We hire out robots to workshops and training centres for weeks at a time. Users change often, many are beginners, and the arms get knocked about.

We need a six-axis industrial robot arm on its own floor stand, with a teaching pointer at its tip:

1. Volume is 300 a year. It is a mid-priced product.
2. It carries 6 kg, with the load's centre of mass up to 100 mm from the centre of the tool flange, for two shifts a day.
3. Reach is 1,430 mm from the base's turning axis to the tool flange. It swings through at least 300° at the base.
4. The three main axes reach 150°/s and the three wrist axes 300°/s.
5. It returns to a taught point within 0.1 mm.
6. The tool flange follows ISO 9409-1-63-4-M6. The pointer clamps our tips, which have 10 mm shanks.
7. The arm also fits our customers' pedestals: four M16 bolts on a 300 mm square.
8. The stand covers at most 900 × 900 mm. Arm and stand together weigh under 300 kg and are lifted by crane in one piece.
9. It stands loose on the floor for slow teaching. For full speed, sites allow four floor anchors, M10 at most.
10. Sealing is IP54.
11. If a main axis runs into the end of its travel at full speed, cheap spares fitted from outside put it right, with no gearbox opened.
12. It keeps its position through six months of storage without power. Users can check each joint's zero.
13. Our control cabinet stands apart and has six 200 V servo drives and 24 V brake outputs. Its power and signal leads must be impossible to swap.

The maker is a general machinery builder with machining, sheet metal, welding, plastics and finishing, and has the usual foundries, forges and catalogue suppliers.

# The design

## What full stretch asks of the shoulder

Reach is 150 mm from axis 1 to axis 2, a 570 mm lower arm, √(575² + 140²) = 592 mm to the wrist centre and 121 mm to the flange: 1,433 mm.

I estimate 22 kg for the lower arm, 21 for the elbow, 16 for the forearm and 5 for the wrist, at 0.29, 0.60, 0.96 and 1.20 m from axis 2. The 6 kg load hangs at 1.38 m. Together that is 49 kg m, or 480 N m, which the shoulder must hold all shift.

## Where the motors and the weight go

| Choice | Taken | Rejected | Why |
|---|---|---|---|
| Shoulder balance | motor alone | spring balancer | 480 N m is below the drive's rated 620 |
| Lower arm | one-sided, bowed | fork round the shoulder | the reducer's own bearings are to take the tilt; a fork needs a second aligned seat where motor 2 stands |
| Motor 1 | beside the axis, gears 23:87 | on the axis | the centre carries the cables |
| Wrist motors | in the forearm | behind the elbow, with nested shafts | 1.5 kg at 0.37 m costs axis 3 only 5 N m; nested shafts need more tubes and bearings |
| Stand | 20 mm plate | 30 mm plate | 10 mm more adds 50 kg: 313 kg in all |
| Housings | sand castings | die castings, weldments | 300 a year is few to carry large dies; hollow curved shapes need many seams |

The lower arm's inner face bows out to 170 mm from the middle plane. The forearm reaches 84 mm over its covers, so it can fold past.

## Six drives against their loads

| Axis | Motor torque × ratio × assumed efficiency | Load, N m | Motor speed at top joint speed |
|---|---|---|---|
| 1 | 4.8 × 123 × 0.80 = 470 | inertia only | 3,590 rpm at 175°/s |
| 2 | 4.8 × 153 × 0.85 = 620 | 480 | 4,460 at 175°/s |
| 3 | 2.4 × 141 × 0.85 = 285 | 150 | 4,350 at 185°/s |
| 4 | 0.48 × 83 × 0.78 = 31 | 15 | 4,580 at 330°/s |
| 5 | 0.32 × 80 × 0.75 = 19 | 15 | 4,800 at 360°/s |
| 6 | 0.32 × 50 × 0.75 = 12 | 6 | 5,000 at 600°/s |

The motors allow 5,000 rpm, and each reducer is rated above its drive's figure. Stretched out, the arm has about 59 kg m² about axis 1, so 470 N m brings it to speed in about 0.4 s, leaving out the rotor.

Axes 1 to 3 use cycloidal reducers, which carry the next link on their own bearings. Their tilting ratings are still to be checked: stretched out, reducer 1 bears 66 kg m, or 650 N m, before any braking. Axes 4 to 6 use strain wave units, which are lighter. Unit 4 has no output bearing, so a crossed roller bearing of 80 × 120 × 16 carries the forearm.

## Stops that spend a cheap part

On axis 1 an 18 mm pin under the turret meets a lug in the base. At 1,500 N m it takes 12.4 kN, 34.5 mm below its holder. That is 428 N m on 570 mm³, or 750 MPa, about its yield. The drive's peak of 1,200 N m leaves it straight, and a harder blow bends it. Its holder sits in a slot wide enough for a bent pin and lifts out from above. That holds for the 26° of a full-speed blow, estimated at 330 J. If the drive still pushes at its peak, the pin bends by about 45° and jams in the slot.

Axes 2 and 3 have aluminium sleeves screwed to the lower arm. The shoulder sleeve has 89 mm² of wall. The drive's 1,560 N m at 114.5 mm puts 13.6 kN on it, 152 MPa, which the full wall bears. The chamfered mouth has only 46 mm² and sees 295 MPa, so its edge flattens, by less than the chamfer's 0.8 mm, until enough wall bears. A full-speed blow, estimated at 280 J, folds it at about 19 kN over 15 mm. If the drive still pushes at its peak, only 5.4 kN brakes, which takes 52 mm, and the sleeve has 24. The elbow's 60 J would likewise take 13 mm of its sleeve's 14, more than the folds leave free. So the cabinet must cut the torque on contact on all three axes, or the sleeves and the pin's slot must grow.

While its sleeve still folds, an elbow blow passes on at most an estimated 18 kN at 91 mm, or 1,640 N m. On the roll bearing's mean diameter of 100 mm that is 2 × 1,640 / 0.1 = 33 kN, which leaves 9 kN of its 42 kN rating for the sideways force.

## A wrist with no cables

Motor 5 drives the near side of the fork by belt. Motor 6 drives a cross shaft on the far side, and two mitre gears turn the motion into the tool axis. Pitching the wrist also turns that train, which the controller corrects. At full pitch speed this takes 60 of motor 6's 5,000 rpm, so axis 6 then turns slightly slower. The body is 88 mm wide in a 92 mm fork.

## Eight cables through a 39 mm hole

The bundle is 35 mm across. Each cable ends in its own clip-in insert, the largest 32 mm across its corners, so all pass the lined tube of axis 1. They lie once round the inside of the base and twist over 940 mm: 165° / 0.94 m = 175° a metre. The wrist leads coil three times inside the roll tube, and 180° over 1.17 m gives 154° a metre. A 32 mm conduit inside the lower arm carries four of the eight cables past axes 2 and 3.

The two sockets on the base differ in size, so their leads can't be swapped.

## Pieces, materials, processes

| Pieces | Material | Process and what it asks |
|---|---|---|
| Base, turret | ductile iron | sand cast; 1.2° draft, 2 to 3 mm stock on most machined faces |
| Lower arm, elbow, forearm, side covers, wrist | A356 | the same; light, as they swing |
| Centre gear, pinion | 16MnCr5 | hobbed, case-hardened, ground seats |
| Roll parts, cable tube, carrier, cross shaft, flange | C45 | turned; seal lands hardened and ground |
| Stop pin; its holder | 42CrMo4; C45 | turned; milled |
| Stop sleeves | 6063-T6 | turned |
| Floor plate, base floor, connector plate, motor plates, pivot ring, pointer, most brackets | S235 | laser-cut; most are then drilled or bent |
| Elbow cover, plug bracket | DC01 | laser-cut, bent; the cover's two sheets welded |
| Feet, teaching tool | S235 | turned; the tool's rod is drawn tube, welded to its base |
| Cable liners; slide mat | acetal; PP | turned; laser-cut |
| Battery cover | ABS | moulded, parting under its flange |
| Plate gasket; battery board | EPDM; FR4 | laser-cut; circuit board |

Motors with brakes and absolute encoders, reducers, bearings, seals, belts, pulleys, mitre gears, connectors and conduit are bought.

## A stand that works loose or anchored

With the loaded arm stretched out, the moments about axis 1 are about 66 kg m on 269 kg. The centre of mass lies 0.25 m out, inside the feet at 0.385 m. That covers slow moves only: at full speed a braked shoulder can tip a loose stand, and beginners will try it. So the buyer's cabinet must hold the flange to 250 mm/s until someone in charge confirms by password, after each start, that the anchors are tight. Stretched out, with the flange 1,283 mm from axis 2, the shoulder then turns at 11°/s and the arm holds 280 × (11 / 175)² = 1.1 J, which could lift the 269 kg by only 0.4 mm. The feet are hollow for M10 anchors. Axis 1's peak pushes each sideways with 1,200 / (4 × 0.544) = 550 N. A braked shoulder pulls on each with an estimated 1.6 kN.

## Building and servicing it

Reducer 1 joins the turret, and the pair goes onto the base. The base's floor, with the slide mat on it, then closes it from below, and the base is bolted to the plate. Motors 1 and 2, reducer 2 and the lower arm follow. The elbow and the wrist with its forearm are built at the bench. Cables go in before the covers close, and grease goes in last.

Every joint has two 4 mm slots that line up for a gauge at zero. The battery sits outside under its own cover, and a second header takes the new pack before the old one comes off.

## Check against the brief

- **Volume, cost:** the processes suit 300 a year, though the battery cover's mould is spread over few pieces. Not costed, so a mid-range price isn't shown; that needs suppliers' quotes.
- **Payload:** met on torque at every axis. Two-shift life is to be tested.
- **Reach, swing:** met, 1,433 mm and 330°.
- **Speed:** met by the ratios, 175°/s and 330°/s at the slowest axes. All motors then run above their rated 3,000 rpm, where their lasting torque falls, so heating is to be tested.
- **Repeatability, IP54:** to be tested.
- **Tool flange, pointer, pedestal bolts:** met. The flange is 80 mm across, as in the standard; at 76 a tool that centres on the rim wouldn't fit. The rim would meet the fork at 126°, so axis 5 ends at 124°, with almost 5 mm left between them. A clamped tip sits 1 mm off the tool axis, so its place must be measured in. Not every pedestal has a closed, flat top for the slide mat, so the base has its own floor, a 5 mm steel sheet under the whole sole, which the four M16 bolts clamp. It is screwed on last, as reducer 1 and the cable tube are fastened from below.
- **Stand and mass:** met, 800 × 800 mm and an estimated 263 kg.
- **Lifting:** met with a spreader, upright slings and the arm folded. If only two of the four eyes carry, each takes 132 kg of its 230.
- **Loose and anchored use:** loose met for slow moves; keeping out fast ones stays open until the buyer confirms that the cabinet can hold the limit, which must be set before the first hire; the anchors' pull is to be tested.
- **Crash repair:** the spares fit from outside on axes 1 to 3, but the repair stays open until the drives are sure to let go, or the sleeves and the pin's slot are larger; the blow itself is to be tested. On the elbow's forward stop a full-speed blow folds the sleeve by about 4 mm, or 2.5° at 91 mm, and further while the drive still pushes. Its whole 16 mm make 10°, so the stop stands at 71° and the range ends at 70°. Axis 4 can turn a corner of the forearm's covers, 93 mm from its axis, toward the shoulder. With the sleeve flat, at 81°, that corner is still 570 × cos 81° + 140 − 93 = 136 mm from axis 2, and the turret's shoulder reaches 133 mm. With a stop 10° later the cover could touch it.
- **Storage:** met by calculation. 5 Ah / 0.6 mA = 8,300 h, 11 months.
- **Zero check, leads:** met.
- **Cabinet:** its 200 V and 24 V suit the motors and brakes. The buyer has yet to say whether its drives give 6, 6, 4, 1.6, 1.1 and 1.1 A, three times that at the peak, and read the encoders.

Weak spots still open:

- Axes 4 to 6 have no hard stops. An overrun could overtwist the wrist leads on axis 4 and drive the flange into the fork on axis 5, so both need stops, or limits that the cabinet is known to keep.
- Within its ranges the arm can reach its own base and the floor, so the controller must keep it off. Whether it can is a question for the buyer.

design.py (build123d, millimetres) builds the pieces and their assembly, and ends with product, the parts list, where each made piece names the folder of its shop programs. Its other words: bodies: what moves as one, the first standing still; joins: how the copies of a body hold; joints: a tree, each at 0 in the pose drawn; couples: gears, screws, belts and cables; cables: drawn only; order: each copy with the way it comes from, and how far; show: about six seconds of the product at work; in_place: wound, tied or threaded where it sits; yearly: how many are made in a year; spec: the ratings, loads, sizes and flows of such a product; drives: what moves each axis; tools: tool points with their payload; unit: two parts of one bought reducer or screw. Part 1 of 5:

FILE: design.py
"""Six-axis industrial robot arm, 6 kg, 1,430 mm reach, on its floor plate."""

import math
from functools import cache
from typing import NamedTuple

from build123d import *


# ---------------------------------------------------------------- axes
Q1, Q2, Q3, Q4, Q5 = -7, 10, 43, -22, -41
SHOULDER_X, SHOULDER_Z = 150, 340  # axis 2, from axis 1 and the plate's top
ARM_L = 570  # axis 2 to axis 3
ROLL_Z = 140  # axis 3 to axis 4
FOREARM_L = 575  # axis 3 to the wrist centre

# ---------------------------------------------------------------- shop practice
STOCK = 3  # machining stock on castings
DRAFT = 1.2  # degrees
LEAD_IN = 0.5  # chamfer at every seat and spigot
RAMP, RAMP_ANGLE = 2, 30  # longer lead-in of a seat that an O-ring enters
RAMP_W = RAMP * math.tan(math.radians(RAMP_ANGLE))
PLAY, MILLED_PLAY = 0.03, 0.1  # taken off a spigot that slides into its seat; where one of the two is milled
EASE = 0.05  # added to a milled seat for the pilot of a bought reducer
PRESS, SMALL_PRESS = 0.02, 0.01  # added to a shaft under a bearing that turns with it, m5: at 60 and at 10
CLAMP_GAP, FLOAT = 0.2, 0.4  # left open where screws clamp a bearing's ring; at each side of a ring that floats
SEAL_PRESS = 0.2  # by which a lip seal is larger than its seat, DIN 3760
PITCH = {3: 0.5, 4: 0.7, 5: 0.8, 6: 1, 8: 1.25, 10: 1.5, 12: 1.75, 16: 2}  # ISO 261 coarse
CLEAR = {3: 3.4, 4: 4.5, 5: 5.5, 6: 6.6, 8: 9, 10: 11, 16: 18}
HEAD = {3: (5.5, 2.5), 4: (7, 3), 5: (8.5, 4), 6: (10, 5), 8: (13, 6), 10: (16, 8), 16: (24, 14)}  # ISO 4762: head, key
CORD, GROOVE_W, GROOVE_DEPTH = 2, 2.8, 1.55  # O-rings of 2 mm cord
CARRIER_SEAL = 60  # bore of the O-ring in each cycloidal reducer's face, inside its screws
STRETCH = 0.021  # of an O-ring round a spigot
WASHERS = {6: (6.4, 12, 1.6), 8: (8.4, 16, 1.6), 10: (10.5, 20, 2)}  # ISO 7089, 300 HV
DOWELS, DOWEL_ANGLE = {8: 24, 10: 30}, -48  # ISO 8734, diameter and length: one on each carrier's screw circle, as thick as its screws
DOWEL_FLOAT = 0.5  # each way in the slot for a dowel that only clocks a piece, which a pilot or another dowel centres
MARK_W, MARK_DEEP = 4, 3  # zero marks: a slot on each side of a joint, which line up for a 4 mm gauge
MARK_ANGLE = {1: 135, 5: 20}
MARK_DOWEL = (4, 16)  # ISO 8734, m6 in H7, shut in between blind holes: two locate the zero pointer, and one clocks the forearm on the roll tube
MARK_DOWEL_HOLE = (MARK_DOWEL[0], 7.1)  # with the reamer's run-out it takes half the dowel

# ---------------------------------------------------------------- ranges and hard stops
RANGES = {1: (-165, 165), 2: (-75, 135), 3: (-170, 70), 4: (-180, 180), 5: (-124, 124), 6: (-360, 360)}
STOPS = {2: (-75, 136), 3: (-173, 71)}  # the buffers meet their lugs 0.4 to 0.7 beyond these, by the lugs' draft; the scatter of the raw flanks stays outside the ranges
BUFFERS = {2: (18, 14.5, 26), 3: (16, 13, 16)}  # aluminium sleeves that fold up under a blow: outside, bore, length
BUFFER_FLOOR, BUFFER_M, BUFFER_STUD = 2, 6, 6
STOP_PIN_D, STOP_R, STOP_PIN_DEEP, STOP_PIN_TIP = 18, 121, 38, 135  # under the turret's rear
STOP_PAD = (12, STOP_PIN_D, 16)  # on the pin's tip: bore, outside, length
HOLDER_SLOT, HOLDER_L, HOLDER_T, HOLDER_SCREWS = (28, 60, 11), 96, 8, 78  # the pin's holder fills a slot that lets a bent pin out
STOP_LUG_W, STOP_LUG_R, STOP_LUG_TOP = 38, 104, 150  # in the base's front

# ---------------------------------------------------------------- floor plate
PLATE_W, PLATE_T = 800, 20
FOOT_D, FOOT_STEM, FOOT_H, FOOT_SPAN = 26, 22, 70, 770
FOOT_M, FOOT_PITCH, FOOT_BORE = 16, 1.5, CLEAR[10]  # each foot is hollow for an M10 floor anchor
EYE_SPAN, EYE_M = (654, 756), 10
MAT_X, MAT_W, MAT_T, MAT_NOSE_R, MAT_SCREWS = (-165, 160), 236, 3, 80, (250, 204, -25)  # the cable loop of axis 1 slides on it, inside the base

# ---------------------------------------------------------------- base
BASE_H, BASE_WALL, SOLE_T = 174, 9, 14
BASE_R, BASE_TOP_R, BASE_SIDE = 182, 156, 143  # cone below and above, half width over the flats
BASE_BACK, BASE_BACK_SIDE, BASE_KNEE = -200, 129, -40  # connector box
BOLT_SQUARE, BOLT_M = 300, 16
SOLE_W, SOLE_FRONT_FOOT, SOLE_BACK_FOOT = 370, 107, 78
BASE_FLOOR_T, BASE_FLOOR_SCREWS, BASE_FLOOR_SEAT = 5, (220, 330, -10), 11  # a sheet under the sole, which carries the slide mat on any pedestal
WELL_R, DECK_TOP, DECK_UNDER = 133, 129, 109
WEEP_D, WEEP_Z = 6, 128.5  # lets water out of the well
WINDOW_W, WINDOW_H, WINDOW_Z = 204, 116, 88
PANEL_W, PANEL_H, PANEL_T = 236, 146, 4  # connector plate
GASKET_T, GASKET_GAP = 1.5, 1.2  # free and squeezed
DRAIN_X, DRAIN_Z, DRAIN_BOSS, DRAIN_M, DRAIN_PITCH = -20, 31, (24, 12), 12, 1.5
OUTLET_ANGLE, OUTLET_D, OUTLET_SEAL = 60, 6, 14  # where the old grease leaves reducer 1 for the drain plug, on its screw circle
EARTH_X = -58  # earth screw under the deck

# ---------------------------------------------------------------- turret
TURRET_Z, TURRET_R, TURRET_RIM, TURRET_CROWN = 177, 143, 218, 229
PAD_W, PAD_BACK, PAD_END, PAD_Z, PAD_UNDER = 124, -48, 168, 245, 184
MOTOR_1_Y = 110
BARREL_R, BARREL_FACE, COWL_END, COWL_R = 104, -60, 68, 90
COWL_SLANT, COWL_KNEE, COWL_RELIEF = 36, 18, (74, 28)  # the cowl falls away above COWL_KNEE, and makes room for motor 1
LUG_R, LUG_END = 127, -100
LUGS = ((70, 89, -45), (-21, -2, -15))  # from and to which angle, and where each begins
BUTTRESSES, BUTTRESS_R, BUTTRESS_END = (103, -35), 112, -77  # on the struck side of each lug: to which angle, and its radius there
LUG_NUB = (133, -52)  # on the upper lug: radius and end
GROMMET_D, GROMMET_L, GROMMET_BOSS, GROMMET_Z = 54, 14, 66, 260  # where the cables leave the turret
GREASE_1_Z, GREASE_1_PORTS = 231, ((-50, -62), (8, -79))
GREASE_2_R, GREASE_3_R = 70, 45  # beside motors 2 and 3, where the old grease leaves
GEAR_ROOM_Z, PINION_ROOM_D, PINION_ROOM_Z = 219, 58, 187

# ---------------------------------------------------------------- lower arm
HUB_2_R, HUB_2_FACE, POCKET_2_FLOOR = 112, -103, -126
HUB_3_R, HUB_3_FACE, POCKET_3_FLOOR = 78, -120, -148
ARM_WALL, ARM_BACK, FLOOR_STOCK = 8, -256, 2
ARM_WIDTH = [(0, HUB_2_R), (50, 108), (120, 97), (200, 84), (280, 73), (370, 67), (450, 68), (520, 75), (ARM_L, HUB_3_R)]  # station, half width
ARM_OUTER = [(-112, -140), (-45, -188), (5, -219), (50, -238), (120, -253), (200, ARM_BACK), (400, ARM_BACK), (466, -253), (530, -245), (570, -235), (612, -218), (648, -195)]
ARM_INNER = [(-112, -108), (60, -110), (115, -122), (160, -138), (220, -157), (300, -169), (370, -170), (450, -166), (520, -158), (648, -152)]
ARM_EDGE = [(-112, 3), (10, 5), (100, 24), (200, 32), (400, 30), (490, 20), (560, 6), (648, 3)]  # radius of the outer edges
ARM_INNER_EDGE = [(-112, 4), (60, 6), (200, 12), (450, 12), (560, 6), (648, 4)]
POCKET_TIP_Z, POCKET_TIP_R = 503, 24
HOLD_DOWN = (16, 6)  # recesses in three screw holes of each hub, for the screws that hold the casting while its seats are cut
CLAMP_Z, CLAMP_SPAN, CLAMP_FACE, CLAMP_SEAT = (122, 464), 52, -251, -242
DOG_R, DOG_Y = {2: 130, 3: 104}, {2: (-128, -81), 3: (-168, -96)}  # the cast stop dogs of axes 2 and 3
BUFFER_R, BUFFER_Y = {2: 114.5, 3: 91}, {2: -91, 3: -106}

# ---------------------------------------------------------------- elbow
BOSS_R, BOSS_FACE, MOTOR_3_Y = 82, -85, 15
HEAD_FRONT, HEAD_UNDER, HEAD_TOP = 50, 57, 218
HEAD_SECTIONS = ((-85, 94, 56), (58, 79, 76))  # station, half width, radius of the shoulders
HEAD_BACK, HEAD_SLANT = -5, 19  # the back face at the top, and its lean
ELBOW_LUG, ELBOW_LUG_R, ELBOW_LUG_Y = (13, 34), 104, (-116, -71)
ELBOW_BUTTRESSES, ELBOW_BUTTRESS_R = ((50, -91), (-8, -93)), 89  # the lug blends into the barrel on both sides: to which angle, and the end of each
HEAD_ROOM_X, HEAD_ROOM_WALL, HEAD_FLOOR = 12, 12, 65
MOTOR_4_SEAT, ROLL_SEAT = -27, 30
COVER_T, COVER_BEND, COVER_BACK = 1.5, 2, -186
LIP_L, LIP_GAP, LIP_PAD_D, LIP_PAD_PLAY = 22, 2.8, 10, 0.1  # the raw lip stands clear of the cover, which sits on four milled pads
TAPE_T, TAPE_W, TAPE_AT = 4, 6, 15  # foam gasket round the lip, which the cover squeezes by 30%
COVER_SECTION = ((60, 56), (86, 88), (86, 168), (60, 192))  # corners of one half, from the floor up
COVER_SCREW_BACK, COVER_HOLE = 8, 5
SIGHT_PLUG, GREASE_PORT, GLAND_AT = (-12, 116), (32, 111), (-4, 138)  # places on the elbow's sides
GREASE_WAY_SLANT = 30  # from the port forward into the room round the roll bearing
GLAND_M, GLAND_HEX = 25, 30
POINTER_X, POINTER_W, POINTER_T = (29, 106), (46, 22), 12

# ---------------------------------------------------------------- roll unit, along axis 4 from axis 3
RING_D, RING_END, RETAINER_T = 150, 84, 8
ROLL_BEARING_X, ROLL_SHAFT_END, ROLL_SHAFT_BORE, ROLL_SHAFT_PILOT = 61, 90, 38, 3
ROLL_TUBE_D, ROLL_TUBE_BORE, ROLL_TUBE_START, ROLL_TUBE_END, ROLL_TUBE_FLOOR = 132, 100, 101, 193, 108
ROLL_TUBE_PLAY = 0.1  # on the roll shaft
ROLL_BEARING, ROLL_SEAL = (80, 120, 16), (90, 110, 8)  # bore, outside, width
RING_SEAL, OUTPUT_4_SEAL = 122, 66  # bores of the O-rings under the roll housing and under the roll shaft
RETAINER_SEAL_X, ROLL_SHAFT_SEAL_X = 80, 85  # O-rings round the retainer's spigot and round the roll shaft
LINER_D, LINER_BORE = 27, 23

# ---------------------------------------------------------------- forearm, from the wrist centre
FOREARM_BACK, FOREARM_R, FOREARM_SIDE = -325, 69, 58
FORK_GAP, FORK_ROOT = 46, -99
FOREARM_PADS, FOREARM_PAD_H = ((-322, -267), (-144, -108)), 5
NECK_R, NECK_BORE, FLANGE_T = 48, 72, 17
NECK_FLARE, NECK_BLEND, NECK_RECESS = 13, 20, 14  # the flange flares into the neck, and the screws' heads lie in recesses
NECK_SEAT, NECK_SEAT_CUTTER = 15, 4  # the box stands behind the recesses, so their floors are milled from the side
FOREARM_WALL, FOREARM_SIDE_WALL = 8, 16
FOREARM_WINDOW, FOREARM_WINDOW_H = (-300, -120), 56
MOTOR_5_X, MOTOR_6_X, MOTOR_SEAT_Y = -180, -240, 51
PULLEY_Y = 57.5  # where the pulleys' hubs begin
SIDE_COVER_T, SIDE_COVER_H, SIDE_COVER_FOOT, SIDE_COVER_FLAT = 4, 26, 59, 40
COVER_SCREW_X, COVER_SCREW_R = (-319, -210, -114, 0), 64

# ---------------------------------------------------------------- wrist and tool, from the wrist centre
WRIST_SIDE, WRIST_H, WRIST_FRONT, WRIST_SHOULDER, WRIST_R = 44, 56, 76, 26, 47
WRIST_SCREW_AT = (62, -48)  # a set screw blanks a tapped hole for the user's hose clip, low on the near side
WRIST_ROOM_D, WRIST_WALL_Y, WRIST_PLUG_Y = 42, -22, 20
PIVOT_BEARING, PIVOT_SEAL, SHAFT_BEARING, SHAFT_SEAL = (60, 75, 7), (65, 73, 4), (10, 30, 14), (12, 22, 7)
MITRE_MODULE, MITRE_TEETH, MITRE_FACE, MITRE_BACK = 1.5, 20, 6, 34
FLANGE_D, FLANGE_X = 80, 121
TOOL_PCD, TOOL_PILOT = 63, 40  # ISO 9409-1-63-4-M6
TOOL_BASE_T, ROD_D, ROD_BORE, ROD_END, ROD_SCREW_X = 8, 22, 12, 240, 223

# ---------------------------------------------------------------- drive of axis 1
MODULE, GEAR_TEETH, PINION_TEETH, BACKLASH = 2, 87, 23, 0.08
GEAR_Z, GEAR_FACE, PINION_FACE = 198, 14, 16
GEAR_BEARING, TUBE_SEAL = (60, 78, 10), (50, 65, 8)
GEAR_BEARING_Z = 220
TUBE_D, TUBE_BORE, TUBE_FLANGE_D, TUBE_FLANGE_T, TUBE_PCD, TUBE_TOP = 50, 44, 86, 6, 76, 241
TUBE_LINER_BORE, TUBE_LINER_OVER = 39, 3  # the liner stands that far beyond both ends
TUBE_LINER_LAND, TUBE_LINER_PRESS = 12, 0.08  # it is tight in the tube under its collar
KEY_W, KEY_TOP = 6, 12  # DIN 6885 key 6 x 6 in a shaft of 19


class Servo(NamedTuple):
    frame: float
    flange: float
    stator: float  # length to the brake
    brake: float
    cap_d: float
    cap: float
    pilot: float
    pcd: float
    screw: int
    shaft: float
    shaft_l: float


SERVO_1500 = Servo(110, 12, 160, 63, 80, 37, 95, 130, 8, 19, 42)
SERVO_750 = Servo(80, 8, 88, 40, 66, 24, 70, 90, 6, 19, 42)
SERVO_150 = Servo(40, 6, 68, 38, 36, 22, 30, 46, 4, 8, 25)
SERVO_100 = SERVO_150._replace(stator=49)
MOTOR_SEAL = (25, 40, 7)  # the oil seal in the nose of motors 1 to 3


class Cycloid(NamedTuple):
    flange_d: float
    flange: float
    pilot_d: float
    pilot: float
    body: float  # from the flange's seat
    face: float  # the carrier's face, from the flange's seat
    carrier_d: float
    case_pcd: float
    case_n: int
    case_m: int
    carrier_pcd: float
    carrier_m: int
    ratio: float


CYCLOID_1 = Cycloid(222, 15, 182, 18, 45, 52, 150, 204, 8, 10, 118, 10, 32.54)
CYCLOID_2 = Cycloid(208, 25, 170, 26, 40, 47, 150, 190, 16, 8, 118, 10, 153)
CYCLOID_3 = Cycloid(160, 23, 128, 20, 32, 39, 110, 145, 16, 6, 84, 8, 141)
SLEEVE_D, SLEEVE_BORE, SLEEVE_PCD, SLEEVE_UP = 90, 54, 76, 23  # hollow input of reducer 1


class Wave(NamedTuple):
    flange_d: float
    flange: float
    pcd: float
    n: int
    m: int
    back_d: float  # body below the flange's seat
    back: float
    front_d: float  # body above it
    front: float
    out_d: float
    out: float  # the output's face; below the seat if negative
    out_pcd: float
    out_n: int
    out_m: int
    out_thread: float
    ratio: int
    bearing: bool = True  # it has an output bearing of its own


WAVE_4 = Wave(115, 9, 102, 12, 4, 90, 27.5, 90, 17, 76, 21, 57, 12, 4, 6, 50, False)  # hollow unit 25, whose output the roll bearing carries
WAVE_5 = Wave(86, 4, 78, 8, 3, 70, 19, 86, 4, 56, -23, 30, 6, 4, 9, 80)  # flat unit 17
WAVE_6 = Wave(84, 4, 76, 8, 3, 56, 40, 69, 29, 54, 33, 48, 8, 3, 9, 50)  # unit 17 with an input shaft
WAVE_4_BORE, WAVE_4_IN_D, WAVE_4_IN_PCD, WAVE_4_IN, WAVE_4_IN_THREAD = 29, 42, 35.5, 33.5, 4.5
WAVE_4_SEAL = (35, 42, 4)  # one at each end of the hollow input
WAVE_5_SEAT = -53

# ---------------------------------------------------------------- belts HTD 3M, 9 wide, and motor plates
BELT_PITCH, BELT_W, BELT_BACK, BELT_LAND, BELT_TOOTH = 3, 9, 0.8, 0.38, 1.1
SMALL_TEETH, LARGE_TEETH = 30, 50
PULLEY_HUB, PULLEY_RIM, PULLEY_FACE = 6.5, 1, 10
SMALL_KEY, SMALL_KEY_L, SMALL_KEY_SUNK, SMALL_KEYWAY = 3, 10, 1.8, 1.4  # DIN 6885 key 3 x 3 of pulleys and mitre gears: depth in the shaft and in the hub
BELT_4_C = 51.6
MOTOR_PLATE, MOTOR_PLATE_SCREWS, SLOT = (44, 92, 4), (24, 76), 4

# ---------------------------------------------------------------- harness
CONDUIT_D, BRACKET_T = 32, 4
LEADS = {  # the cables in the tube of axis 1: their diameters, and their places in the bundle
    "power 4 to 6": (11, -10, -6), "signals 4 to 6": (8, -12, 6), "motor 3": (8, 0, -13), "encoder 3": (6, 0, 0),
    "motor 1": (10, -2, 12), "motor 2": (10, 12, 0), "encoder 1": (7, 9, 10), "encoder 2": (7, 9, -10)}
GRIP = 0.4  # by which a hole in a rubber grommet is narrower than its cable
TURRET_FITTING, BRACKET_W, BRACKET_FOOT = (-70, -6, 335), 52, 50
ELBOW_FITTING_R, ELBOW_FITTING_ANGLE, ELBOW_SPACER = 120, 215, (CLEAR[6], 14, 50)
BOARD, BOARD_SCREWS, BOARD_Y, SPACER_L = (44, 70, 1.6), (36, 62), 50, 7
BATTERY_HEADERS = ((6, -26), (-6, -26))  # one for the pack in use, and one for the next
BACKUP_HEADERS = {"encoder 1": (14, 2), "encoder 2": (6, 2), "encoder 3": (-2, 2), "signals 4 to 6": (-12, 2)}
BATTERY_Z, BATTERY_Y, BATTERY_SCREWS = 117, -48, 66  # outside on the connector plate
BATTERY_ROOM, BATTERY_WALL, BATTERY_FLANGE, BATTERY_COVER_SCREWS = (48, 176, 30), 2.5, (60, 210, 3), (36, 198)
BACKUP_D, BUSH_D, BUSH_Y, BUSH_PITCH = 2, 14, 2, 4  # the battery's four leads, and their grommet in the plate
BLOCK_X, BLOCK_Y, BLOCK_Z, BLOCK_SIZE = -132, 68, 132, (42, 36, 52)  # plug block in the elbow cover
BASE_CLIP_AT, LOOP_D = (-80, 57, 94), 30  # the screw of the clip in the base, and the sleeve round the loop behind it
ELBOW_CLIP_AT, STANDOFF_L, FOREARM_CLIP_AT = (-70, 116), 60, (-276, 40)  # the screws of the clips on both sides of axis 4
COIL_D, COIL_PITCH, COIL_TURNS, COIL_X = 66, 13, 3, -438  # the wrist's leads lie coiled in the roll tube
SOCKET_Z, SOCKET_W, SOCKET_CUT_W, SOCKET_SCREWS_W, INSERT_W, CONTACT_PITCH = 56, 43, 35, 32, 14, 4.5


class Socket(NamedTuple):
    """A heavy-duty bulkhead socket. Each cable ends in an insert of its own, which clips into the frame from behind."""

    y: float
    screws: float
    body: float
    inserts: dict  # cable: place, length and rows of contacts


POWER_SOCKET = Socket(52, 83, 73, {"motor 1": (7.5, 15, 14, 2), "motor 2": (-7.5, 15, 14, 2), "motor 3": (-7.5, 0, 14, 2), "power 4 to 6": (0, -15, 29, 3)})  # size 10B
ENCODER_SOCKET = Socket(-52, 70, 60, {"encoder 1": (7.5, 7.5, 14, 3), "encoder 2": (-7.5, 7.5, 14, 3), "encoder 3": (-7.5, -7.5, 14, 3), "signals 4 to 6": (7.5, -7.5, 14, 3)})  # size 6B


class Clip(NamedTuple):
    """A rubber-lined P-clip, DIN 3016."""

    d: float
    w: float
    t: float  # band and rubber
    arm: float
    screw: int


BASE_CLIP = Clip(27, 15, 2.8, 23, 6)  # its eight cables settle into 27.8
LEAD_CLIP = Clip(10, 12, 2.2, 12, 4)  # its four leads settle into 10.9


# ================================================================ helpers
def polar(r, angle):
    return r * math.cos(math.radians(angle)), r * math.sin(math.radians(angle))


def ring(pcd, n, start=0):
    return [polar(pcd / 2, start + 360 * k / n) for k in range(n)]


def triples(pcd):
    """Three groups of three, between the crankshafts of a cycloidal reducer."""
    return [polar(pcd / 2, 120 * k + 24 * j) for k in range(3) for j in (-1, 0, 1)]


def grid(w, h, x=0, y=0):
    return [(x + i * w / 2, y + j * h / 2) for i, j in ((1, 1), (-1, 1), (-1, -1), (1, -1))]


def facing(way, x=0, y=0, z=0):
    """The plane at x, y, z that looks along "+X", "-Y" and so on."""
    out = Vector(*[float(way[0] + "1") * (way[1] == k) for k in "XYZ"])
    return Plane((x, y, z), x_dir=(0, 0, 1) if way[1] == "X" else (1, 0, 0), z_dir=out)


def lean(length):
    return length * math.tan(math.radians(DRAFT))


def blend(table, s):
    """The value at s on a smooth curve through the table's points, which never overshoots them."""
    rates = [(b[1] - a[1]) / (b[0] - a[0]) for a, b in zip(table, table[1:])]
    slopes = [rates[0], *(2 * p * q / (p + q) if p * q > 0 else 0 for p, q in zip(rates, rates[1:])), rates[-1]]
    k = max(0, min(len(rates) - 1, sum(x <= s for x, _ in table) - 1))
    (x0, a), (x1, b) = table[k : k + 2]
    h, t = x1 - x0, (s - x0) / (x1 - x0)
    return (1 + 2 * t) * (1 - t) ** 2 * a + t * (1 - t) ** 2 * h * slopes[k] + t * t * (3 - 2 * t) * b + t * t * (t - 1) * h * slopes[k + 1]


def outline(points, plane=Plane.XY):
    """A face through the points; a third number rounds that corner."""
    with BuildSketch(plane) as sketch:
        with BuildLine():
            Polyline(*[p[:2] for p in points], close=True)
        make_face()
        for p in points:
            if len(p) > 2 and p[2]:
                fillet(sketch.vertices().sort_by_distance((*p[:2], 0))[0], p[2])
    found = sketch.sketch.face()
    return found if found.normal_at().dot(plane.z_dir) > 0 else -found


def chamfered(profile):
    """A turned profile of (diameter, z) as points (radius, z); a third number chamfers that corner."""
    points, found = [Vector(p[0] / 2, p[1]) for p in profile], []
    for k, p in enumerate(profile):
        sides = (points[k - 1], points[(k + 1) % len(points)]) if len(p) > 2 else ()
        found += [points[k] + (side - points[k]).normalized() * p[2] for side in sides] or [points[k]]
    return [(p.X, p.Y) for p in found]


def spin(profile, plane=Plane.XY, mode=Mode.ADD):
    """Revolves a turned profile about the plane's normal."""
    section = outline(chamfered(profile), Plane(plane.origin, x_dir=plane.x_dir, z_dir=-plane.y_dir))
    return revolve(section, Axis(plane.origin, plane.z_dir), mode=mode)


def rod(d, z0, z1, plane=Plane.XY, points=((0, 0),), mode=Mode.ADD):
    with Locations(*[plane.location * Pos(x, y, (z0 + z1) / 2) for x, y in points]):
        Cylinder(d / 2, abs(z1 - z0), mode=mode)


def block(x, y, z, mode=Mode.ADD):
    with Locations((sum(x) / 2, sum(y) / 2, sum(z) / 2)):
        Box(abs(x[1] - x[0]), abs(y[1] - y[0]), abs(z[1] - z[0]), mode=mode)


def drafted(face, ahead, behind, mode=Mode.ADD):
    """Extrudes a face that lies on the parting both ways, with draft."""
    halves = [Solid.extrude_taper(f, f.normal_at() * length, DRAFT) for f, length in ((face, ahead), (-face, behind)) if length]
    add(halves[0].fuse(*halves[1:]) if halves[1:] else halves[0], mode=mode)


class Cut(NamedTuple):
    """A machined feature. Its face looks out of the metal."""

    name: str
    kind: str  # face, pocket, slot (from its first point to its second), seat, bore, groove (for an O-ring; d is its inner wall), sink, recess (ends in a drill's point), drill, ream, ream blind, tap, tap through
    face: Plane
    d: float  # a pocket: (length, width, corner radius)
    depth: float  # face and pocket: how far above the face the metal is taken away
    points: tuple = ((0, 0),)
    pitch: float = 0  # of a fine thread
    boss: float = 0  # diameter that a face leaves standing in its middle
    ramp: bool = False  # a seat that an O-ring enters

    def at(self, lift=0):
        return [self.face.location * Pos(x, y, lift) for x, y in self.points]

    def from_behind(self):
        """The same through holes, entered from their far end."""
        return self._replace(face=Plane(self.face.location * Pos(0, 0, -self.depth) * Rot(180, 0, 0)), points=[(x, -y) for x, y in self.points])


def machine(cuts):
    """Takes the machined features away from the part that is being built."""
    for cut in cuts.values():
        if cut.kind == "pocket":
            for x, y in cut.points:
                extrude(outline([(*p, cut.d[2]) for p in grid(*cut.d[:2], x, y)], cut.face), cut.depth, mode=Mode.SUBTRACT)
        elif cut.kind == "slot":
            with BuildSketch(cut.face) as slot:
                SlotCenterPoint(Vector(*cut.points[0]) / 2 + Vector(*cut.points[1]) / 2, cut.points[1], cut.d)
            extrude(slot.sketch, cut.depth, dir=-cut.face.z_dir, mode=Mode.SUBTRACT)
        elif cut.boss:
            spin([(cut.boss, 0), (cut.d, 0), (cut.d, cut.depth), (cut.boss, cut.depth)], cut.face, Mode.SUBTRACT)
        elif cut.kind == "face":
            rod(cut.d, 0, cut.depth, cut.face, cut.points, Mode.SUBTRACT)
        elif cut.kind == "seat":
            long, wide = (RAMP, RAMP_W) if cut.ramp else (LEAD_IN, LEAD_IN)
            spin([(0, -cut.depth), (cut.d, -cut.depth), (cut.d, -long), (cut.d + 2 * wide, 0), (0, 0)], cut.face, Mode.SUBTRACT)
        elif cut.kind == "groove":
            spin([(cut.d, 0), (cut.d + 2 * GROOVE_W, 0), (cut.d + 2 * GROOVE_W, -cut.depth), (cut.d, -cut.depth)], cut.face, Mode.SUBTRACT)
        elif cut.kind == "recess":
            for at in cut.at():
                spin([(0, -cut.depth - 0.3 * cut.d), (cut.d, -cut.depth), (cut.d, 0), (0, 0)], Plane(at), Mode.SUBTRACT)
        else:
            rod(cut.d, -cut.depth, 0, cut.face, cut.points, Mode.SUBTRACT)
            if cut.kind == "tap":
                pitch = cut.pitch or PITCH[cut.d]
                rod(tap_drill(cut.d, pitch), -cut.depth - 3 * pitch, 0, cut.face, cut.points, Mode.SUBTRACT)
            elif cut.kind == "ream blind":  # the reamer's and the drill's run-out
                for d, past in ((cut.d, 1), (cut.d - 0.2, 2)):
                    rod(d, -cut.depth - past, 0, cut.face, cut.points, Mode.SUBTRACT)


def tap_drill(d, pitch):
    return round(d - pitch + 0.01, 1)


def named(*cuts):
    return {cut.name: cut for cut in cuts}


def grease_way(name, face, d, length, at=(0, 0)):
    """A drilled passage, and the thread of the screw that shuts it."""
    return Cut(f"{name} way", "drill", face, tap_drill(d, PITCH[d]), length, [at]), Cut(name, "tap", face, d, 10, [at])


def seal_groove(name, face, bore):
    """The groove in a face for an O-ring of that bore."""
    return Cut(name, "groove", face, bore - 1, GROOVE_DEPTH)


def flange_seal(s):
    """The bore of the O-ring under a motor's flange."""
    return s.pilot + 4


def zero_mark(name, face, angle, r0, r1, depth=MARK_DEEP):
    return Cut(name, "slot", face, MARK_W, depth, [polar(r0, angle), polar(r1, angle)])


def dowel_at(c, way=1):
    """The dowel's place in a reducer's carrier; way is -1 in the face that looks at it."""
    return [polar(c.carrier_pcd / 2, way * DOWEL_ANGLE)]


def dowel_slot(name, face, c, depth, way=1):
    return Cut(name, "slot", face, c.carrier_m, depth, [polar(c.carrier_pcd / 2 + side * DOWEL_FLOAT, way * DOWEL_ANGLE) for side in (-1, 1)])


def sector(r0, r1, a0, a1, plane, r_end=0):
    """A lug between two radii and two angles; its top may fall to r_end at the second angle."""
    return outline([polar(r0, a0), (*polar(r1, a0), 3), (*polar(r_end or r1, a1), 3), polar(r0, a1)], plane)


# ================================================================ base
C1, C2, C3 = CYCLOID_1, CYCLOID_2, CYCLOID_3
CARRIER_1_Z = TURRET_Z - C1.face
BASE_REAR = facing("-X", x=BASE_BACK)
DRAIN_WALL = Plane(facing("-Y", DRAIN_X, lean(DRAIN_Z - SOLE_T) - BASE_SIDE, DRAIN_Z).location * Rot(-DRAFT, 0, 0))
DRAIN_FACE, OUTLET_AT, WELL_FLOOR = DRAIN_WALL.offset(DRAIN_BOSS[1]), polar(C1.carrier_pcd / 2, OUTLET_ANGLE), DECK_TOP - 4
PANEL_SCREWS = [(WINDOW_Z + i * (PANEL_H - 14) / 2, j * (PANEL_W - 14) / 2) for i in (-1, 1) for j in (-1, 0, 1)]
BASE_CUTS = named(
    Cut("sole", "pocket", facing("-Z"), (440, 400, 10), 10),
    Cut("deck underside", "face", facing("-Z", z=DECK_UNDER), 144, 6),
    dowel_slot("dowel", facing("-Z", z=DECK_UNDER), C1, CARRIER_1_Z - DECK_UNDER),
    Cut("grease outlet", "tap through", facing("-Z", z=DECK_UNDER), DRAIN_M, CARRIER_1_Z - DECK_UNDER, [OUTLET_AT], DRAIN_PITCH),
    Cut("tube seat", "seat", facing("-Z", z=DECK_UNDER), TUBE_D, CARRIER_1_Z - DECK_UNDER, ramp=True),
    Cut("carrier screws", "drill", facing("-Z", z=DECK_UNDER), CLEAR[C1.carrier_m], CARRIER_1_Z - DECK_UNDER, triples(C1.carrier_pcd)),
    Cut("tube screws", "tap through", facing("-Z", z=DECK_UNDER), 5, CARRIER_1_Z - DECK_UNDER, ring(TUBE_PCD, 4, 45)),
    Cut("earth screw", "tap", facing("-Z", z=DECK_UNDER), 5, 11, [(EARTH_X, 0)]),
    Cut("bolt holes", "drill", facing("-Z"), CLEAR[BOLT_M], SOLE_T, grid(BOLT_SQUARE, BOLT_SQUARE)),
    Cut("deck", "face", facing("+Z", z=DECK_TOP), 190, 6),
    Cut("carrier seat", "seat", facing("+Z", z=DECK_TOP), C1.carrier_d + EASE, DECK_TOP - CARRIER_1_Z),
    zero_mark("mark 1", facing("+Z", z=BASE_H), MARK_ANGLE[1], WELL_R + 6, TURRET_R + 12),
    Cut("bolt seats", "face", facing("+Z", z=SOLE_T - 1.5), 26, 3, grid(BOLT_SQUARE, BOLT_SQUARE)),
    Cut("floor screws", "drill", facing("-Z"), CLEAR[5], SOLE_T, grid(*BASE_FLOOR_SCREWS)),
    Cut("floor screw seats", "face", facing("+Z", z=BASE_FLOOR_SEAT), 12, SOLE_T - BASE_FLOOR_SEAT + 1.5, grid(*BASE_FLOOR_SCREWS)),
    Cut("back face", "pocket", BASE_REAR, (220, 320, 10), 12, [(BASE_H / 2, 0)]),
    Cut("panel screws", "tap through", BASE_REAR, 5, 13, PANEL_SCREWS),
    Cut("drain", "tap through", DRAIN_FACE, DRAIN_M, DRAIN_BOSS[1] + BASE_WALL + 1, pitch=DRAIN_PITCH),
    Cut("weep hole", "drill", facing("+Y", y=BASE_SIDE, z=WEEP_Z), WEEP_D, BASE_SIDE - WELL_R + 8),
)


def base_section(z, inset=0):
    rise = (z - SOLE_T) / (BASE_H - SOLE_T)
    r, off = BASE_R + (BASE_TOP_R - BASE_R) * rise - inset, lean(z - SOLE_T) + inset
    side, back, back_side = BASE_SIDE - off, BASE_BACK + off - (STOCK + 2) * (inset < BASE_WALL), BASE_BACK_SIDE - off
    nose = math.sqrt(r * r - side * side)
    with BuildSketch(Plane.XY.offset(z)) as section:
        with BuildLine():
            Polyline((nose, side), (BASE_KNEE, side), (back, back_side), (back, -back_side), (BASE_KNEE, -side), (nose, -side))
            ThreePointArc((nose, -side), (r, 0), (nose, side))
        make_face()
        fillet(section.vertices().group_by(Axis.X)[2], 70 - inset)
        fillet(section.vertices().group_by(Axis.X)[1], 400)
        fillet(section.vertices().group_by(Axis.X)[0], 8)
    return section.sketch


def sole_corners(back):
    """The outline of the sole, and of the floor under it, which end at that x."""
    half, side = SOLE_W / 2, BASE_SIDE + 1.5
    sole = [(half, half, 8), (half - SOLE_FRONT_FOOT, half, 8), (half - SOLE_FRONT_FOOT, side, 5), (SOLE_BACK_FOOT - half, side, 5), (SOLE_BACK_FOOT - half, half, 8),
            (-half, half, 8), (-half, BASE_BACK_SIDE + 5, 5), (back, BASE_BACK_SIDE + 5)]
    return sole + [(p[0], -p[1], *p[2:]) for p in sole[::-1]]


@cache
def base_skin():
    with BuildPart() as base:
        loft([base_section(SOLE_T), base_section(BASE_H - 3), base_section(BASE_H, 2.5)], ruled=True)
        drafted(outline(sole_corners(BASE_BACK - STOCK - 2.8), Plane.XY.offset(-STOCK)), SOLE_T + STOCK, 0)
        spin([(0, DECK_TOP + STOCK), (168, DECK_TOP + STOCK), (178, WELL_FLOOR), (2 * WELL_R - 12, WELL_FLOOR), (2 * WELL_R - 2, WELL_FLOOR + 5), (2 * WELL_R, BASE_H), (0, BASE_H)], mode=Mode.SUBTRACT)
        drafted(outline([(*p, 3) for p in grid(WELL_R + 4 - STOP_LUG_R, STOP_LUG_W, (WELL_R + 4 + STOP_LUG_R) / 2)], Plane.XY.offset(WELL_FLOOR)), STOP_LUG_TOP - WELL_FLOOR, 0)
    return base.part


@cache
def drain_boss():
    with BuildPart() as boss:
        spin([(0, -2), (DRAIN_BOSS[0] + 2, -2), (DRAIN_BOSS[0], DRAIN_BOSS[1], 1), (0, DRAIN_BOSS[1])], DRAIN_WALL)
    return boss.part


@cache
def base_room():
    with BuildPart() as room:
        loft([base_section(-2 * STOCK, BASE_WALL), base_section(BASE_H - BASE_WALL, BASE_WALL)], ruled=True)
        block((-100, 200), (-200, 200), (DECK_UNDER, BASE_H), Mode.SUBTRACT)
        rod(2 * (WELL_R + BASE_WALL), DECK_UNDER, BASE_H, mode=Mode.SUBTRACT)
        spin([(0, DECK_UNDER - STOCK), (136, DECK_UNDER - STOCK), (142, DECK_UNDER), (0, DECK_UNDER)], mode=Mode.SUBTRACT)
        extrude(outline([(*p, 12) for p in grid(WINDOW_H, WINDOW_W, WINDOW_Z)], BASE_REAR), 16, both=True)
    return room.part


def make_base():
    with BuildPart() as base:
        add(base_skin())
        add(drain_boss())
        add(base_room(), mode=Mode.SUBTRACT)
        machine(BASE_CUTS)
    return base.part


# ================================================================ turret
TURRET_UNDER = facing("-Z", z=TURRET_Z)
MOTOR_1_FACE = facing("+Z", y=MOTOR_1_Y, z=PAD_Z)
MOTOR_2_FACE = facing("+Y", x=SHOULDER_X, z=SHOULDER_Z)
SHOULDER_MIDDLE = facing("-Y", x=SHOULDER_X, z=SHOULDER_Z)
CASE_2_FACE = SHOULDER_MIDDLE.offset(-BARREL_FACE)
GREASE_1_FACE = facing("+Z", z=GREASE_1_Z)
HOLDER_SEAT = facing("+Z", x=-STOP_R, z=TURRET_RIM)
LUG_ANGLE = [(a0 + a1) / 2 for a0, a1, _ in LUGS]
GEAR_SEAT_END, TUBE_SEAL_Z = (GEAR_BEARING_Z + GEAR_BEARING[2] + gap for gap in (FLOAT, 1))
TURRET_CUTS = named(
    Cut("underside", "face", TURRET_UNDER, 2 * TURRET_R + 10, 10),
    Cut("case seat", "seat", TURRET_UNDER, C1.pilot_d + EASE, GEAR_ROOM_Z - TURRET_Z, ramp=True),
    Cut("bearing seat", "seat", facing("-Z", z=GEAR_ROOM_Z), GEAR_BEARING[1], GEAR_SEAT_END - GEAR_ROOM_Z),
    Cut("bearing relief", "bore", facing("-Z", z=GEAR_SEAT_END), 72, TUBE_SEAL_Z - GEAR_SEAT_END),
    Cut("seal seat", "seat", facing("-Z", z=TUBE_SEAL_Z), TUBE_SEAL[1], TUBE_SEAL[2]),
    Cut("grommet face", "face", facing("+Z", z=GROMMET_Z), GROMMET_BOSS + 2, STOCK + 1),
    Cut("grommet seat", "seat", facing("+Z", z=GROMMET_Z), GROMMET_D, GROMMET_Z - TUBE_SEAL_Z - TUBE_SEAL[2]),
    Cut("case 1 screws", "tap", TURRET_UNDER, C1.case_m, 18, ring(C1.case_pcd, C1.case_n, 180 / C1.case_n)),
    Cut("grease ports", "tap through", GREASE_1_FACE, 6, GREASE_1_Z - GEAR_ROOM_Z, GREASE_1_PORTS),
    Cut("holder slot", "pocket", facing("-Z", x=-STOP_R, z=TURRET_RIM + 1), HOLDER_SLOT, TURRET_RIM + 1 - TURRET_Z),
    Cut("holder seat", "pocket", HOLDER_SEAT, (HOLDER_SLOT[0] + 18, HOLDER_L + 2, 11), 12, [(-8, 0)]),
    Cut("holder screws", "tap", HOLDER_SEAT, 6, 14, grid(0, HOLDER_SCREWS)[1:3]),
    zero_mark("mark 1", TURRET_UNDER, -MARK_ANGLE[1], TURRET_R - 2, TURRET_R + 4, 10),
    zero_mark("mark 2", SHOULDER_MIDDLE.offset(-LUG_END), LUG_ANGLE[0], BARREL_R + 2, LUG_R + 2),
    Cut("motor 1 face", "pocket", MOTOR_1_FACE, (150, 126, 11), 8, [(0, 5)]),
    Cut("bracket face", "pocket", facing("+Z", z=PAD_Z), (BRACKET_W + 14, BRACKET_FOOT + 30, 11), 8, [(TURRET_FITTING[0], TURRET_FITTING[1] + BRACKET_FOOT / 2)]),
    Cut("motor 1 seat", "seat", MOTOR_1_FACE, SERVO_1500.pilot, 5),
    seal_groove("motor 1 groove", MOTOR_1_FACE, flange_seal(SERVO_1500)),
    Cut("pinion room", "bore", MOTOR_1_FACE.offset(-5), PINION_ROOM_D, PAD_Z - 5 - PINION_ROOM_Z),
    Cut("motor 1 screws", "tap", MOTOR_1_FACE, SERVO_1500.screw, 16, ring(SERVO_1500.pcd, 4, 45)),
    Cut("bracket screws", "tap", facing("+Z", z=PAD_Z), 6, 14, [(TURRET_FITTING[0] + x, TURRET_FITTING[1] + 30) for x in (-14, 14)]),
    Cut("case 2 face", "face", CASE_2_FACE, C2.flange_d + 2, 45),
    Cut("case 2 seat", "seat", CASE_2_FACE, C2.pilot_d + EASE, C2.pilot + 2, ramp=True),
    Cut("case 2 screws", "tap", CASE_2_FACE, C2.case_m, 18, ring(C2.case_pcd, C2.case_n, 180 / C2.case_n)),
    Cut("motor 2 face", "face", MOTOR_2_FACE, 2 * COWL_R - 12, 5),
    Cut("motor 2 seat", "seat", MOTOR_2_FACE, SERVO_1500.pilot, -BARREL_FACE - C2.pilot - 2),
    seal_groove("motor 2 groove", MOTOR_2_FACE, flange_seal(SERVO_1500)),
    Cut("motor 2 screws", "tap", MOTOR_2_FACE, SERVO_1500.screw, 16, ring(SERVO_1500.pcd, 4, 45)),
    *grease_way("grease outlet", MOTOR_2_FACE, 6, -BARREL_FACE - C2.pilot - 2, (0, -GREASE_2_R)),
)


@cache
def turret_barrel():
    with BuildSketch(Plane.XZ) as side:
        with BuildLine():
            crown = CenterArc((SHOULDER_X, SHOULDER_Z), BARREL_R + 1, -58, 232)
            Polyline(crown @ 1, (34, TURRET_RIM - 14), (124, TURRET_RIM - 14), crown @ 0)
        make_face()
    face = side.sketch.face()
    with BuildPart() as barrel:
        drafted(face if face.normal_at().Y < 0 else -face, STOCK - BARREL_FACE, COWL_END)
        top = SHOULDER_Z + COWL_KNEE + (COWL_END - STOCK) / math.tan(math.radians(COWL_SLANT))
        slant = [(COWL_END + 2, SHOULDER_Z - 40), (COWL_END - 1, SHOULDER_Z + COWL_KNEE, 25), (STOCK, top), (STOCK, 470), (90, 470), (90, SHOULDER_Z - 40)]
        extrude(outline(slant, Plane.YZ), 300, mode=Mode.SUBTRACT)
        extrude(outline([(0, COWL_RELIEF[1]), (COWL_RELIEF[0], COWL_RELIEF[1], 10), (COWL_RELIEF[0] + 4, 90), (0, 90)], Plane.XY.offset(TURRET_RIM - 20)), 300, mode=Mode.SUBTRACT)
        spin([(0, STOCK), (2 * COWL_R, STOCK, 4), (2 * COWL_R + 6, 80), (0, 80)], MOTOR_2_FACE, Mode.SUBTRACT)
    return barrel.part


@cache
def turret_skin():
    low = TURRET_Z - STOCK
    with BuildPart() as turret:
        spin([(0, low - 6), (2 * TURRET_R, low - 6), (2 * TURRET_R, TURRET_RIM, 4), (190, TURRET_CROWN), (0, TURRET_CROWN + 8)])
        extrude(outline([(-150, low + 0.7), (0, low - 2.4), (150, low + 0.7), (150, low - 9), (-150, low - 9)], Plane.YZ), 150, both=True, mode=Mode.SUBTRACT)
        high = PAD_Z + STOCK + 2.5
        drafted(outline([(*p, 5) for p in grid(PAD_W + 4, high - PAD_UNDER + 4, 0, (high + PAD_UNDER - 4) / 2)], Plane.XZ), -PAD_BACK, PAD_END)
        side = grid(BRACKET_W + 4, high - TURRET_RIM, TURRET_FITTING[0], (high + TURRET_RIM) / 2 - 2)
        drafted(outline([(*p, 3) for p in side], Plane.XZ), 2 - TURRET_FITTING[1], BRACKET_FOOT + TURRET_FITTING[1] + 2)  # seat of the bracket
        rod(GROMMET_BOSS, TURRET_CROWN, GROMMET_Z + STOCK - 1)
        spin([(0, 0), (2 * DOG_R[2] + 7, 0), (2 * DOG_R[2] + 10, 70), (0, 70)], SHOULDER_MIDDLE.offset(-DOG_Y[2][1] - 5), Mode.SUBTRACT)  # room for the stop dog
        add(turret_barrel())
    return turret.part


@cache
def turret_lugs():
    with BuildPart() as lugs:
        for (a0, a1, start), toe in zip(LUGS, BUTTRESSES):
            drafted(sector(BARREL_R - 8, LUG_R, a0, a1, SHOULDER_MIDDLE.offset(-start)), start - LUG_END, 0)
            drafted(sector(BARREL_R - 10, LUG_R - 1.5, a1 - 2 if toe > a1 else a0 + 2, toe, SHOULDER_MIDDLE.offset(-start), BUTTRESS_R), start - BUTTRESS_END, 0)
        a0, a1, start = LUGS[0]
        drafted(sector(LUG_R - 8, LUG_NUB[0], a0 + 2, a1 - 2, SHOULDER_MIDDLE.offset(-start)), start - LUG_NUB[1], 0)
    return lugs.part


@cache
def turret_room():
    with BuildPart() as room:
        under, deep = C1.pilot_d - 2 * STOCK, GEAR_ROOM_Z - STOCK
        spin([(0, TURRET_Z - 10), (under, TURRET_Z - 10), (under - 3, deep, 4), (TUBE_D - 2, deep), (TUBE_D - 2, GROMMET_Z + 10), (0, GROMMET_Z + 10)])
        wide, floor, narrow = C2.pilot_d - 2 * STOCK, STOCK - C2.pilot - 2, SERVO_1500.pilot - 2 * STOCK
        spin([(0, 6), (wide, 6), (wide - 2, floor, 4), (narrow, floor), (narrow, BARREL_FACE - 6), (0, BARREL_FACE - 6)], CASE_2_FACE)
    return room.part


def make_turret():
    with BuildPart() as turret:
        add(turret_skin())
        add(turret_lugs())
        add(turret_room(), mode=Mode.SUBTRACT)
        machine(TURRET_CUTS)
    return turret.part


# ================================================================ lower arm, from axis 2
HUB_2, HUB_3 = facing("+Y", y=HUB_2_FACE), facing("+Y", y=HUB_3_FACE, z=ARM_L)
POCKET_2, POCKET_3 = facing("-Y", y=POCKET_2_FLOOR), facing("-Y", y=POCKET_3_FLOOR, z=ARM_L)
CARRIER_2_DEEP, CARRIER_3_DEEP = C2.face - BARREL_FACE + HUB_2_FACE, C3.face - BOSS_FACE + HUB_3_FACE
CLAMP_SCREWS = [(side * CLAMP_SPAN / 2, z) for z in CLAMP_Z for side in (-1, 1)]
ELBOW_LUG_ANGLE = sum(ELBOW_LUG) / 2

def buffer_seat(axis, angle, side):
    """The dog's flank whose buffer meets a lug's flank when that stands at this angle."""
    along, out = (Vector(x, 0, z) for x, z in (polar(1, angle), polar(side, angle - 90)))
    return Plane(Vector(0, BUFFER_Y[axis], ARM_L * (axis - 2)) + along * BUFFER_R[axis] - out * BUFFERS[axis][2], x_dir=along, z_dir=out)


BUFFER_SEATS = {2: [buffer_seat(2, LUGS[0][1] + STOPS[2][1], 1), buffer_seat(2, LUGS[1][0] + STOPS[2][0], -1)],
                3: [buffer_seat(3, ELBOW_LUG[1] - STOPS[3][0], 1), buffer_seat(3, ELBOW_LUG[0] - STOPS[3][1], -1)]}  # the rear flank, then the front one
DOG_FLANK = Plane(HUB_2.location * Rot(0, 0, -LUGS[1][0] - STOPS[2][0]))
ARM_CUTS = named(
    Cut("hub 2 face", "face", HUB_2, C2.flange_d + 2, 24),
    Cut("dog flank", "pocket", DOG_FLANK, (64, 50, 11), 24, [(BUFFER_R[2], BUFFERS[2][2] - 25)]),
    Cut("carrier 2 seat", "seat", HUB_2, C2.carrier_d + EASE, CARRIER_2_DEEP),
    Cut("carrier 2 screws", "drill", HUB_2.offset(-CARRIER_2_DEEP), CLEAR[C2.carrier_m], HUB_2_FACE - POCKET_2_FLOOR - CARRIER_2_DEEP, triples(C2.carrier_pcd)),
    dowel_slot("dowel 2", HUB_2.offset(-CARRIER_2_DEEP), C2, HUB_2_FACE - POCKET_2_FLOOR - CARRIER_2_DEEP, -1),
    Cut("recesses 2", "recess", HUB_2.offset(-CARRIER_2_DEEP), *HOLD_DOWN, triples(C2.carrier_pcd)[1::3]),
    zero_mark("mark 2", HUB_2, -LUG_ANGLE[0], HUB_2_R - 4, HUB_2_R + 2, 8),
    Cut("hub 3 face", "face", HUB_3, C3.flange_d + 6, 28),
    Cut("carrier 3 seat", "seat", HUB_3, C3.carrier_d + EASE, CARRIER_3_DEEP),
    Cut("carrier 3 screws", "drill", HUB_3.offset(-CARRIER_3_DEEP), CLEAR[C3.carrier_m], HUB_3_FACE - POCKET_3_FLOOR - CARRIER_3_DEEP, triples(C3.carrier_pcd)),
    dowel_slot("dowel 3", HUB_3.offset(-CARRIER_3_DEEP), C3, HUB_3_FACE - POCKET_3_FLOOR - CARRIER_3_DEEP, -1),
    Cut("recesses 3", "recess", HUB_3.offset(-CARRIER_3_DEEP), *HOLD_DOWN, triples(C3.carrier_pcd)[1::3]),
    zero_mark("mark 3", HUB_3, -ELBOW_LUG_ANGLE, HUB_3_R - 3, HUB_3_R + 2, 8),
    *[Cut(f"buffer {k + 1}", "tap", seat, BUFFER_M, BUFFER_STUD + 1) for k, seat in enumerate(BUFFER_SEATS[2] + BUFFER_SEATS[3])],
    Cut("pocket 2 floor", "face", POCKET_2, C2.carrier_pcd + 24, 5, boss=60),
    Cut("pocket 3 floor", "face", POCKET_3, C3.carrier_pcd + 20, 5, boss=44),
    Cut("grease port 2", "tap through", POCKET_2.offset(FLOOR_STOCK), 6, HUB_2_FACE - POCKET_2_FLOOR),
    Cut("grease port 3", "tap through", POCKET_3.offset(FLOOR_STOCK), 6, HUB_3_FACE - POCKET_3_FLOOR),
    Cut("clamp seats", "face", facing("-Y", y=CLAMP_FACE), 12, 4, CLAMP_SCREWS),
    Cut("clamp screws", "drill", facing("-Y", y=CLAMP_FACE), CLEAR[6], CLAMP_SEAT - CLAMP_FACE, CLAMP_SCREWS),
)


def arm_section(z, w, wall=0):
    """Across the arm at z: a rounded box that leans in from the parting on both sides."""
    outer, inner = blend(ARM_OUTER, z) + 1.1 * wall, blend(ARM_INNER, z) - 1.1 * wall
    big, small = (min(max(blend(table, z) - wall, 4 if wall else 0), 0.6 * w) for table in (ARM_EDGE, ARM_INNER_EDGE))
    edges = []
    for side in (1, -1):
        corners = [Vector(0, outer, z), Vector(side * w, outer + lean(w), z), Vector(side * w, inner - lean(w), z), Vector(0, inner, z)][::side]
        last = corners[0]
        for k, r in zip((1, 2), (big, small)[::side]):
            come, go = (corners[k] - corners[k - 1]).normalized(), (corners[k + 1] - corners[k]).normalized()
            edges += [Edge.make_line(last, corners[k] - come * r), Edge.make_tangent_arc(corners[k] - come * r, come, corners[k] + go * r)]
            last = corners[k] + go * r
        edges.append(Edge.make_line(last, corners[3]))
    return Wire(edges)


def arm_waist(wall=0, steps=26):
    return [arm_section(ARM_L * k / steps, blend(ARM_WIDTH, ARM_L * k / steps) - wall, wall) for k in range(steps + 1)]


def stop_dog(axis, *corners):
    """From its rear flank round the corners (x, z), which fill it toward the parting; it ends at its radius, and has draft on both ends."""
    (y0, y1), r, z = DOG_Y[axis], DOG_R[axis], ARM_L * (axis - 2)
    end = facing("-Y", y=y1, z=z)
    with BuildPart() as dog:
        extrude(outline([flank_point(axis, 0, -20), flank_point(axis, 0, 40), *corners], end), y1 - y0)
        rod(2 * r, 0, y1 - y0, end, mode=Mode.INTERSECT)
        drafted(outline(grid(y1 - y0, 4 * r, (y0 + y1) / 2, z), Plane.YZ), r, r, Mode.INTERSECT)
    return dog.part


def flank_point(axis, k, outward):
    """On a dog's flank, that far outside its buffer."""
    p = BUFFER_SEATS[axis][k].from_local_coords((outward, 0, 0))
    return p.X, p.Z - ARM_L * (axis - 2)


@cache
def arm_skin():
    low = [arm_section(-z, w) for w, z in (polar(HUB_2_R, a) for a in range(84, 0, -12))]
    high = [arm_section(ARM_L + z, w) for w, z in (polar(HUB_3_R, a) for a in range(14, 90, 14))]
    with BuildPart() as arm:
        add(Solid.make_loft(low + arm_waist() + high))
        hubs = ((HUB_2, HUB_2_R, 26, -lean(HUB_2_R) - 0.5), (HUB_2, C2.flange_d / 2, 10, STOCK - 1), (HUB_3, HUB_3_R, 46, STOCK - 1))  # the rim of hub 2 stays raw
        for hub, r, deep, stock in hubs:
            with BuildPart():
                rod(2 * r - 2.5, -deep, 6, hub)
                y = hub.origin.Y + stock
                extrude(outline([(-r, y), (0, y + lean(r)), (r, y), (r, y + 12), (-r, y + 12)], Plane.XY.offset(hub.origin.Z)), r, both=True, mode=Mode.SUBTRACT)
        add(stop_dog(2, (4, -2 * DOG_R[2]), (8, -78), (0, -75)))  # its front flank is milled
        add(stop_dog(3, (0, -2 * DOG_R[3]), flank_point(3, 1, 40), flank_point(3, 1, -32), (0, -45)))
    return arm.part


def pocket_mouth(y):
    """The upper pocket's mouth: round about axis 3, and drawn down to a tip for the conduit."""
    r = HUB_3_R - ARM_WALL + 1
    with BuildSketch(facing("-Y", y=y)) as mouth:
        with BuildLine():
            crown = CenterArc((0, ARM_L), r, -18, 216)
            tip = CenterArc((0, POCKET_TIP_Z), POCKET_TIP_R, 230, 80)
            Spline(crown @ 1, tip @ 0, tangents=(crown % 1, tip % 0))
            Spline(tip @ 1, crown @ 0, tangents=(tip % 1, crown % 0))
        make_face()
    return mouth.sketch.face()


@cache
def arm_room():
    with BuildPart() as room:
        add(Solid.make_loft(arm_waist(ARM_WALL)[1:-1]))
        rod(2 * HUB_2_R, -30, FLOOR_STOCK, POCKET_2, mode=Mode.SUBTRACT)  # the hub keeps its whole wall under the screws
        wide = 2 * (HUB_2_R - ARM_WALL + 1)
        spin([(0, FLOOR_STOCK), (wide, FLOOR_STOCK, 8), (wide, 140), (0, 140)], POCKET_2)
        wide = 2 * (HUB_3_R - ARM_WALL + 1)
        spin([(0, FLOOR_STOCK), (wide, FLOOR_STOCK, 8), (wide, 60), (0, 60)], POCKET_3)
        extrude(pocket_mouth(POCKET_3_FLOOR - 50), 70, dir=(0, -1, 0))
        for z in CLAMP_Z:  # pads for the conduit clamps
            block((-34, 34), (CLAMP_FACE, CLAMP_SEAT), (z - 10, z + 10), Mode.SUBTRACT)
    return room.part


def make_lower_arm():
    with BuildPart() as arm:
        add(arm_skin())
        add(arm_room(), mode=Mode.SUBTRACT)
        machine(ARM_CUTS)
    return arm.part


# ================================================================ elbow, from axis 3
def head_back(z):
    return HEAD_BACK - (HEAD_TOP - z) * math.tan(math.radians(HEAD_SLANT))


def cover_corners(inset=0):
    """The cover's eight corners (y, z), that much inside its outer face."""
    points = [Vector(*p) for p in COVER_SECTION] + [Vector(-y, z) for y, z in COVER_SECTION[::-1]]
    inward = [Vector(a.Y - b.Y, b.X - a.X).normalized() for a, b in zip(points, points[1:] + points[:1])]
    return [tuple(p + (n + m) * (inset / (1 + n.dot(m))))[:2] for p, n, m in zip(points, inward[-1:] + inward, inward)]


def cover_screw_faces(inset=0):
    """A screw low on each side, and two in the roof; each face looks outward."""
    faces = []
    for k, share in ((1, 0.12), (3, 0.13), (3, 0.87), (5, 0.88)):
        a, b = (Vector(0, *p) for p in cover_corners()[k : k + 2])
        out = Vector(0, b.Z - a.Z, a.Y - b.Y).normalized()
        at = a + (b - a) * share
        faces.append(Plane(at + Vector(head_back(at.Z) - COVER_SCREW_BACK, 0, 0) - out * inset, x_dir=(1, 0, 0), z_dir=out))
    return faces


CASE_3_FACE, MOTOR_3_FACE = facing("-Y", y=BOSS_FACE), facing("+Y", y=MOTOR_3_Y)
ROLL_AXIS = facing("+X", z=ROLL_Z)
MOTOR_4_Z = ROLL_Z - BELT_4_C
MOTOR_4_FACE = facing("-X", x=MOTOR_4_SEAT, z=MOTOR_4_Z)
RING_SCREWS = ring(137, 12, 15)
FITTING_AT = MOTOR_3_FACE.location * Rot(0, 0, -ELBOW_FITTING_ANGLE)
FITTING_SCREWS = [polar(70, a) for a in (-17, 17)]
POINTER_SCREWS, POINTER_DOWELS = [(POINTER_X[0] + 7, y) for y in (-7, 7)], [(POINTER_X[0] + 16, y) for y in (-11, 11)]
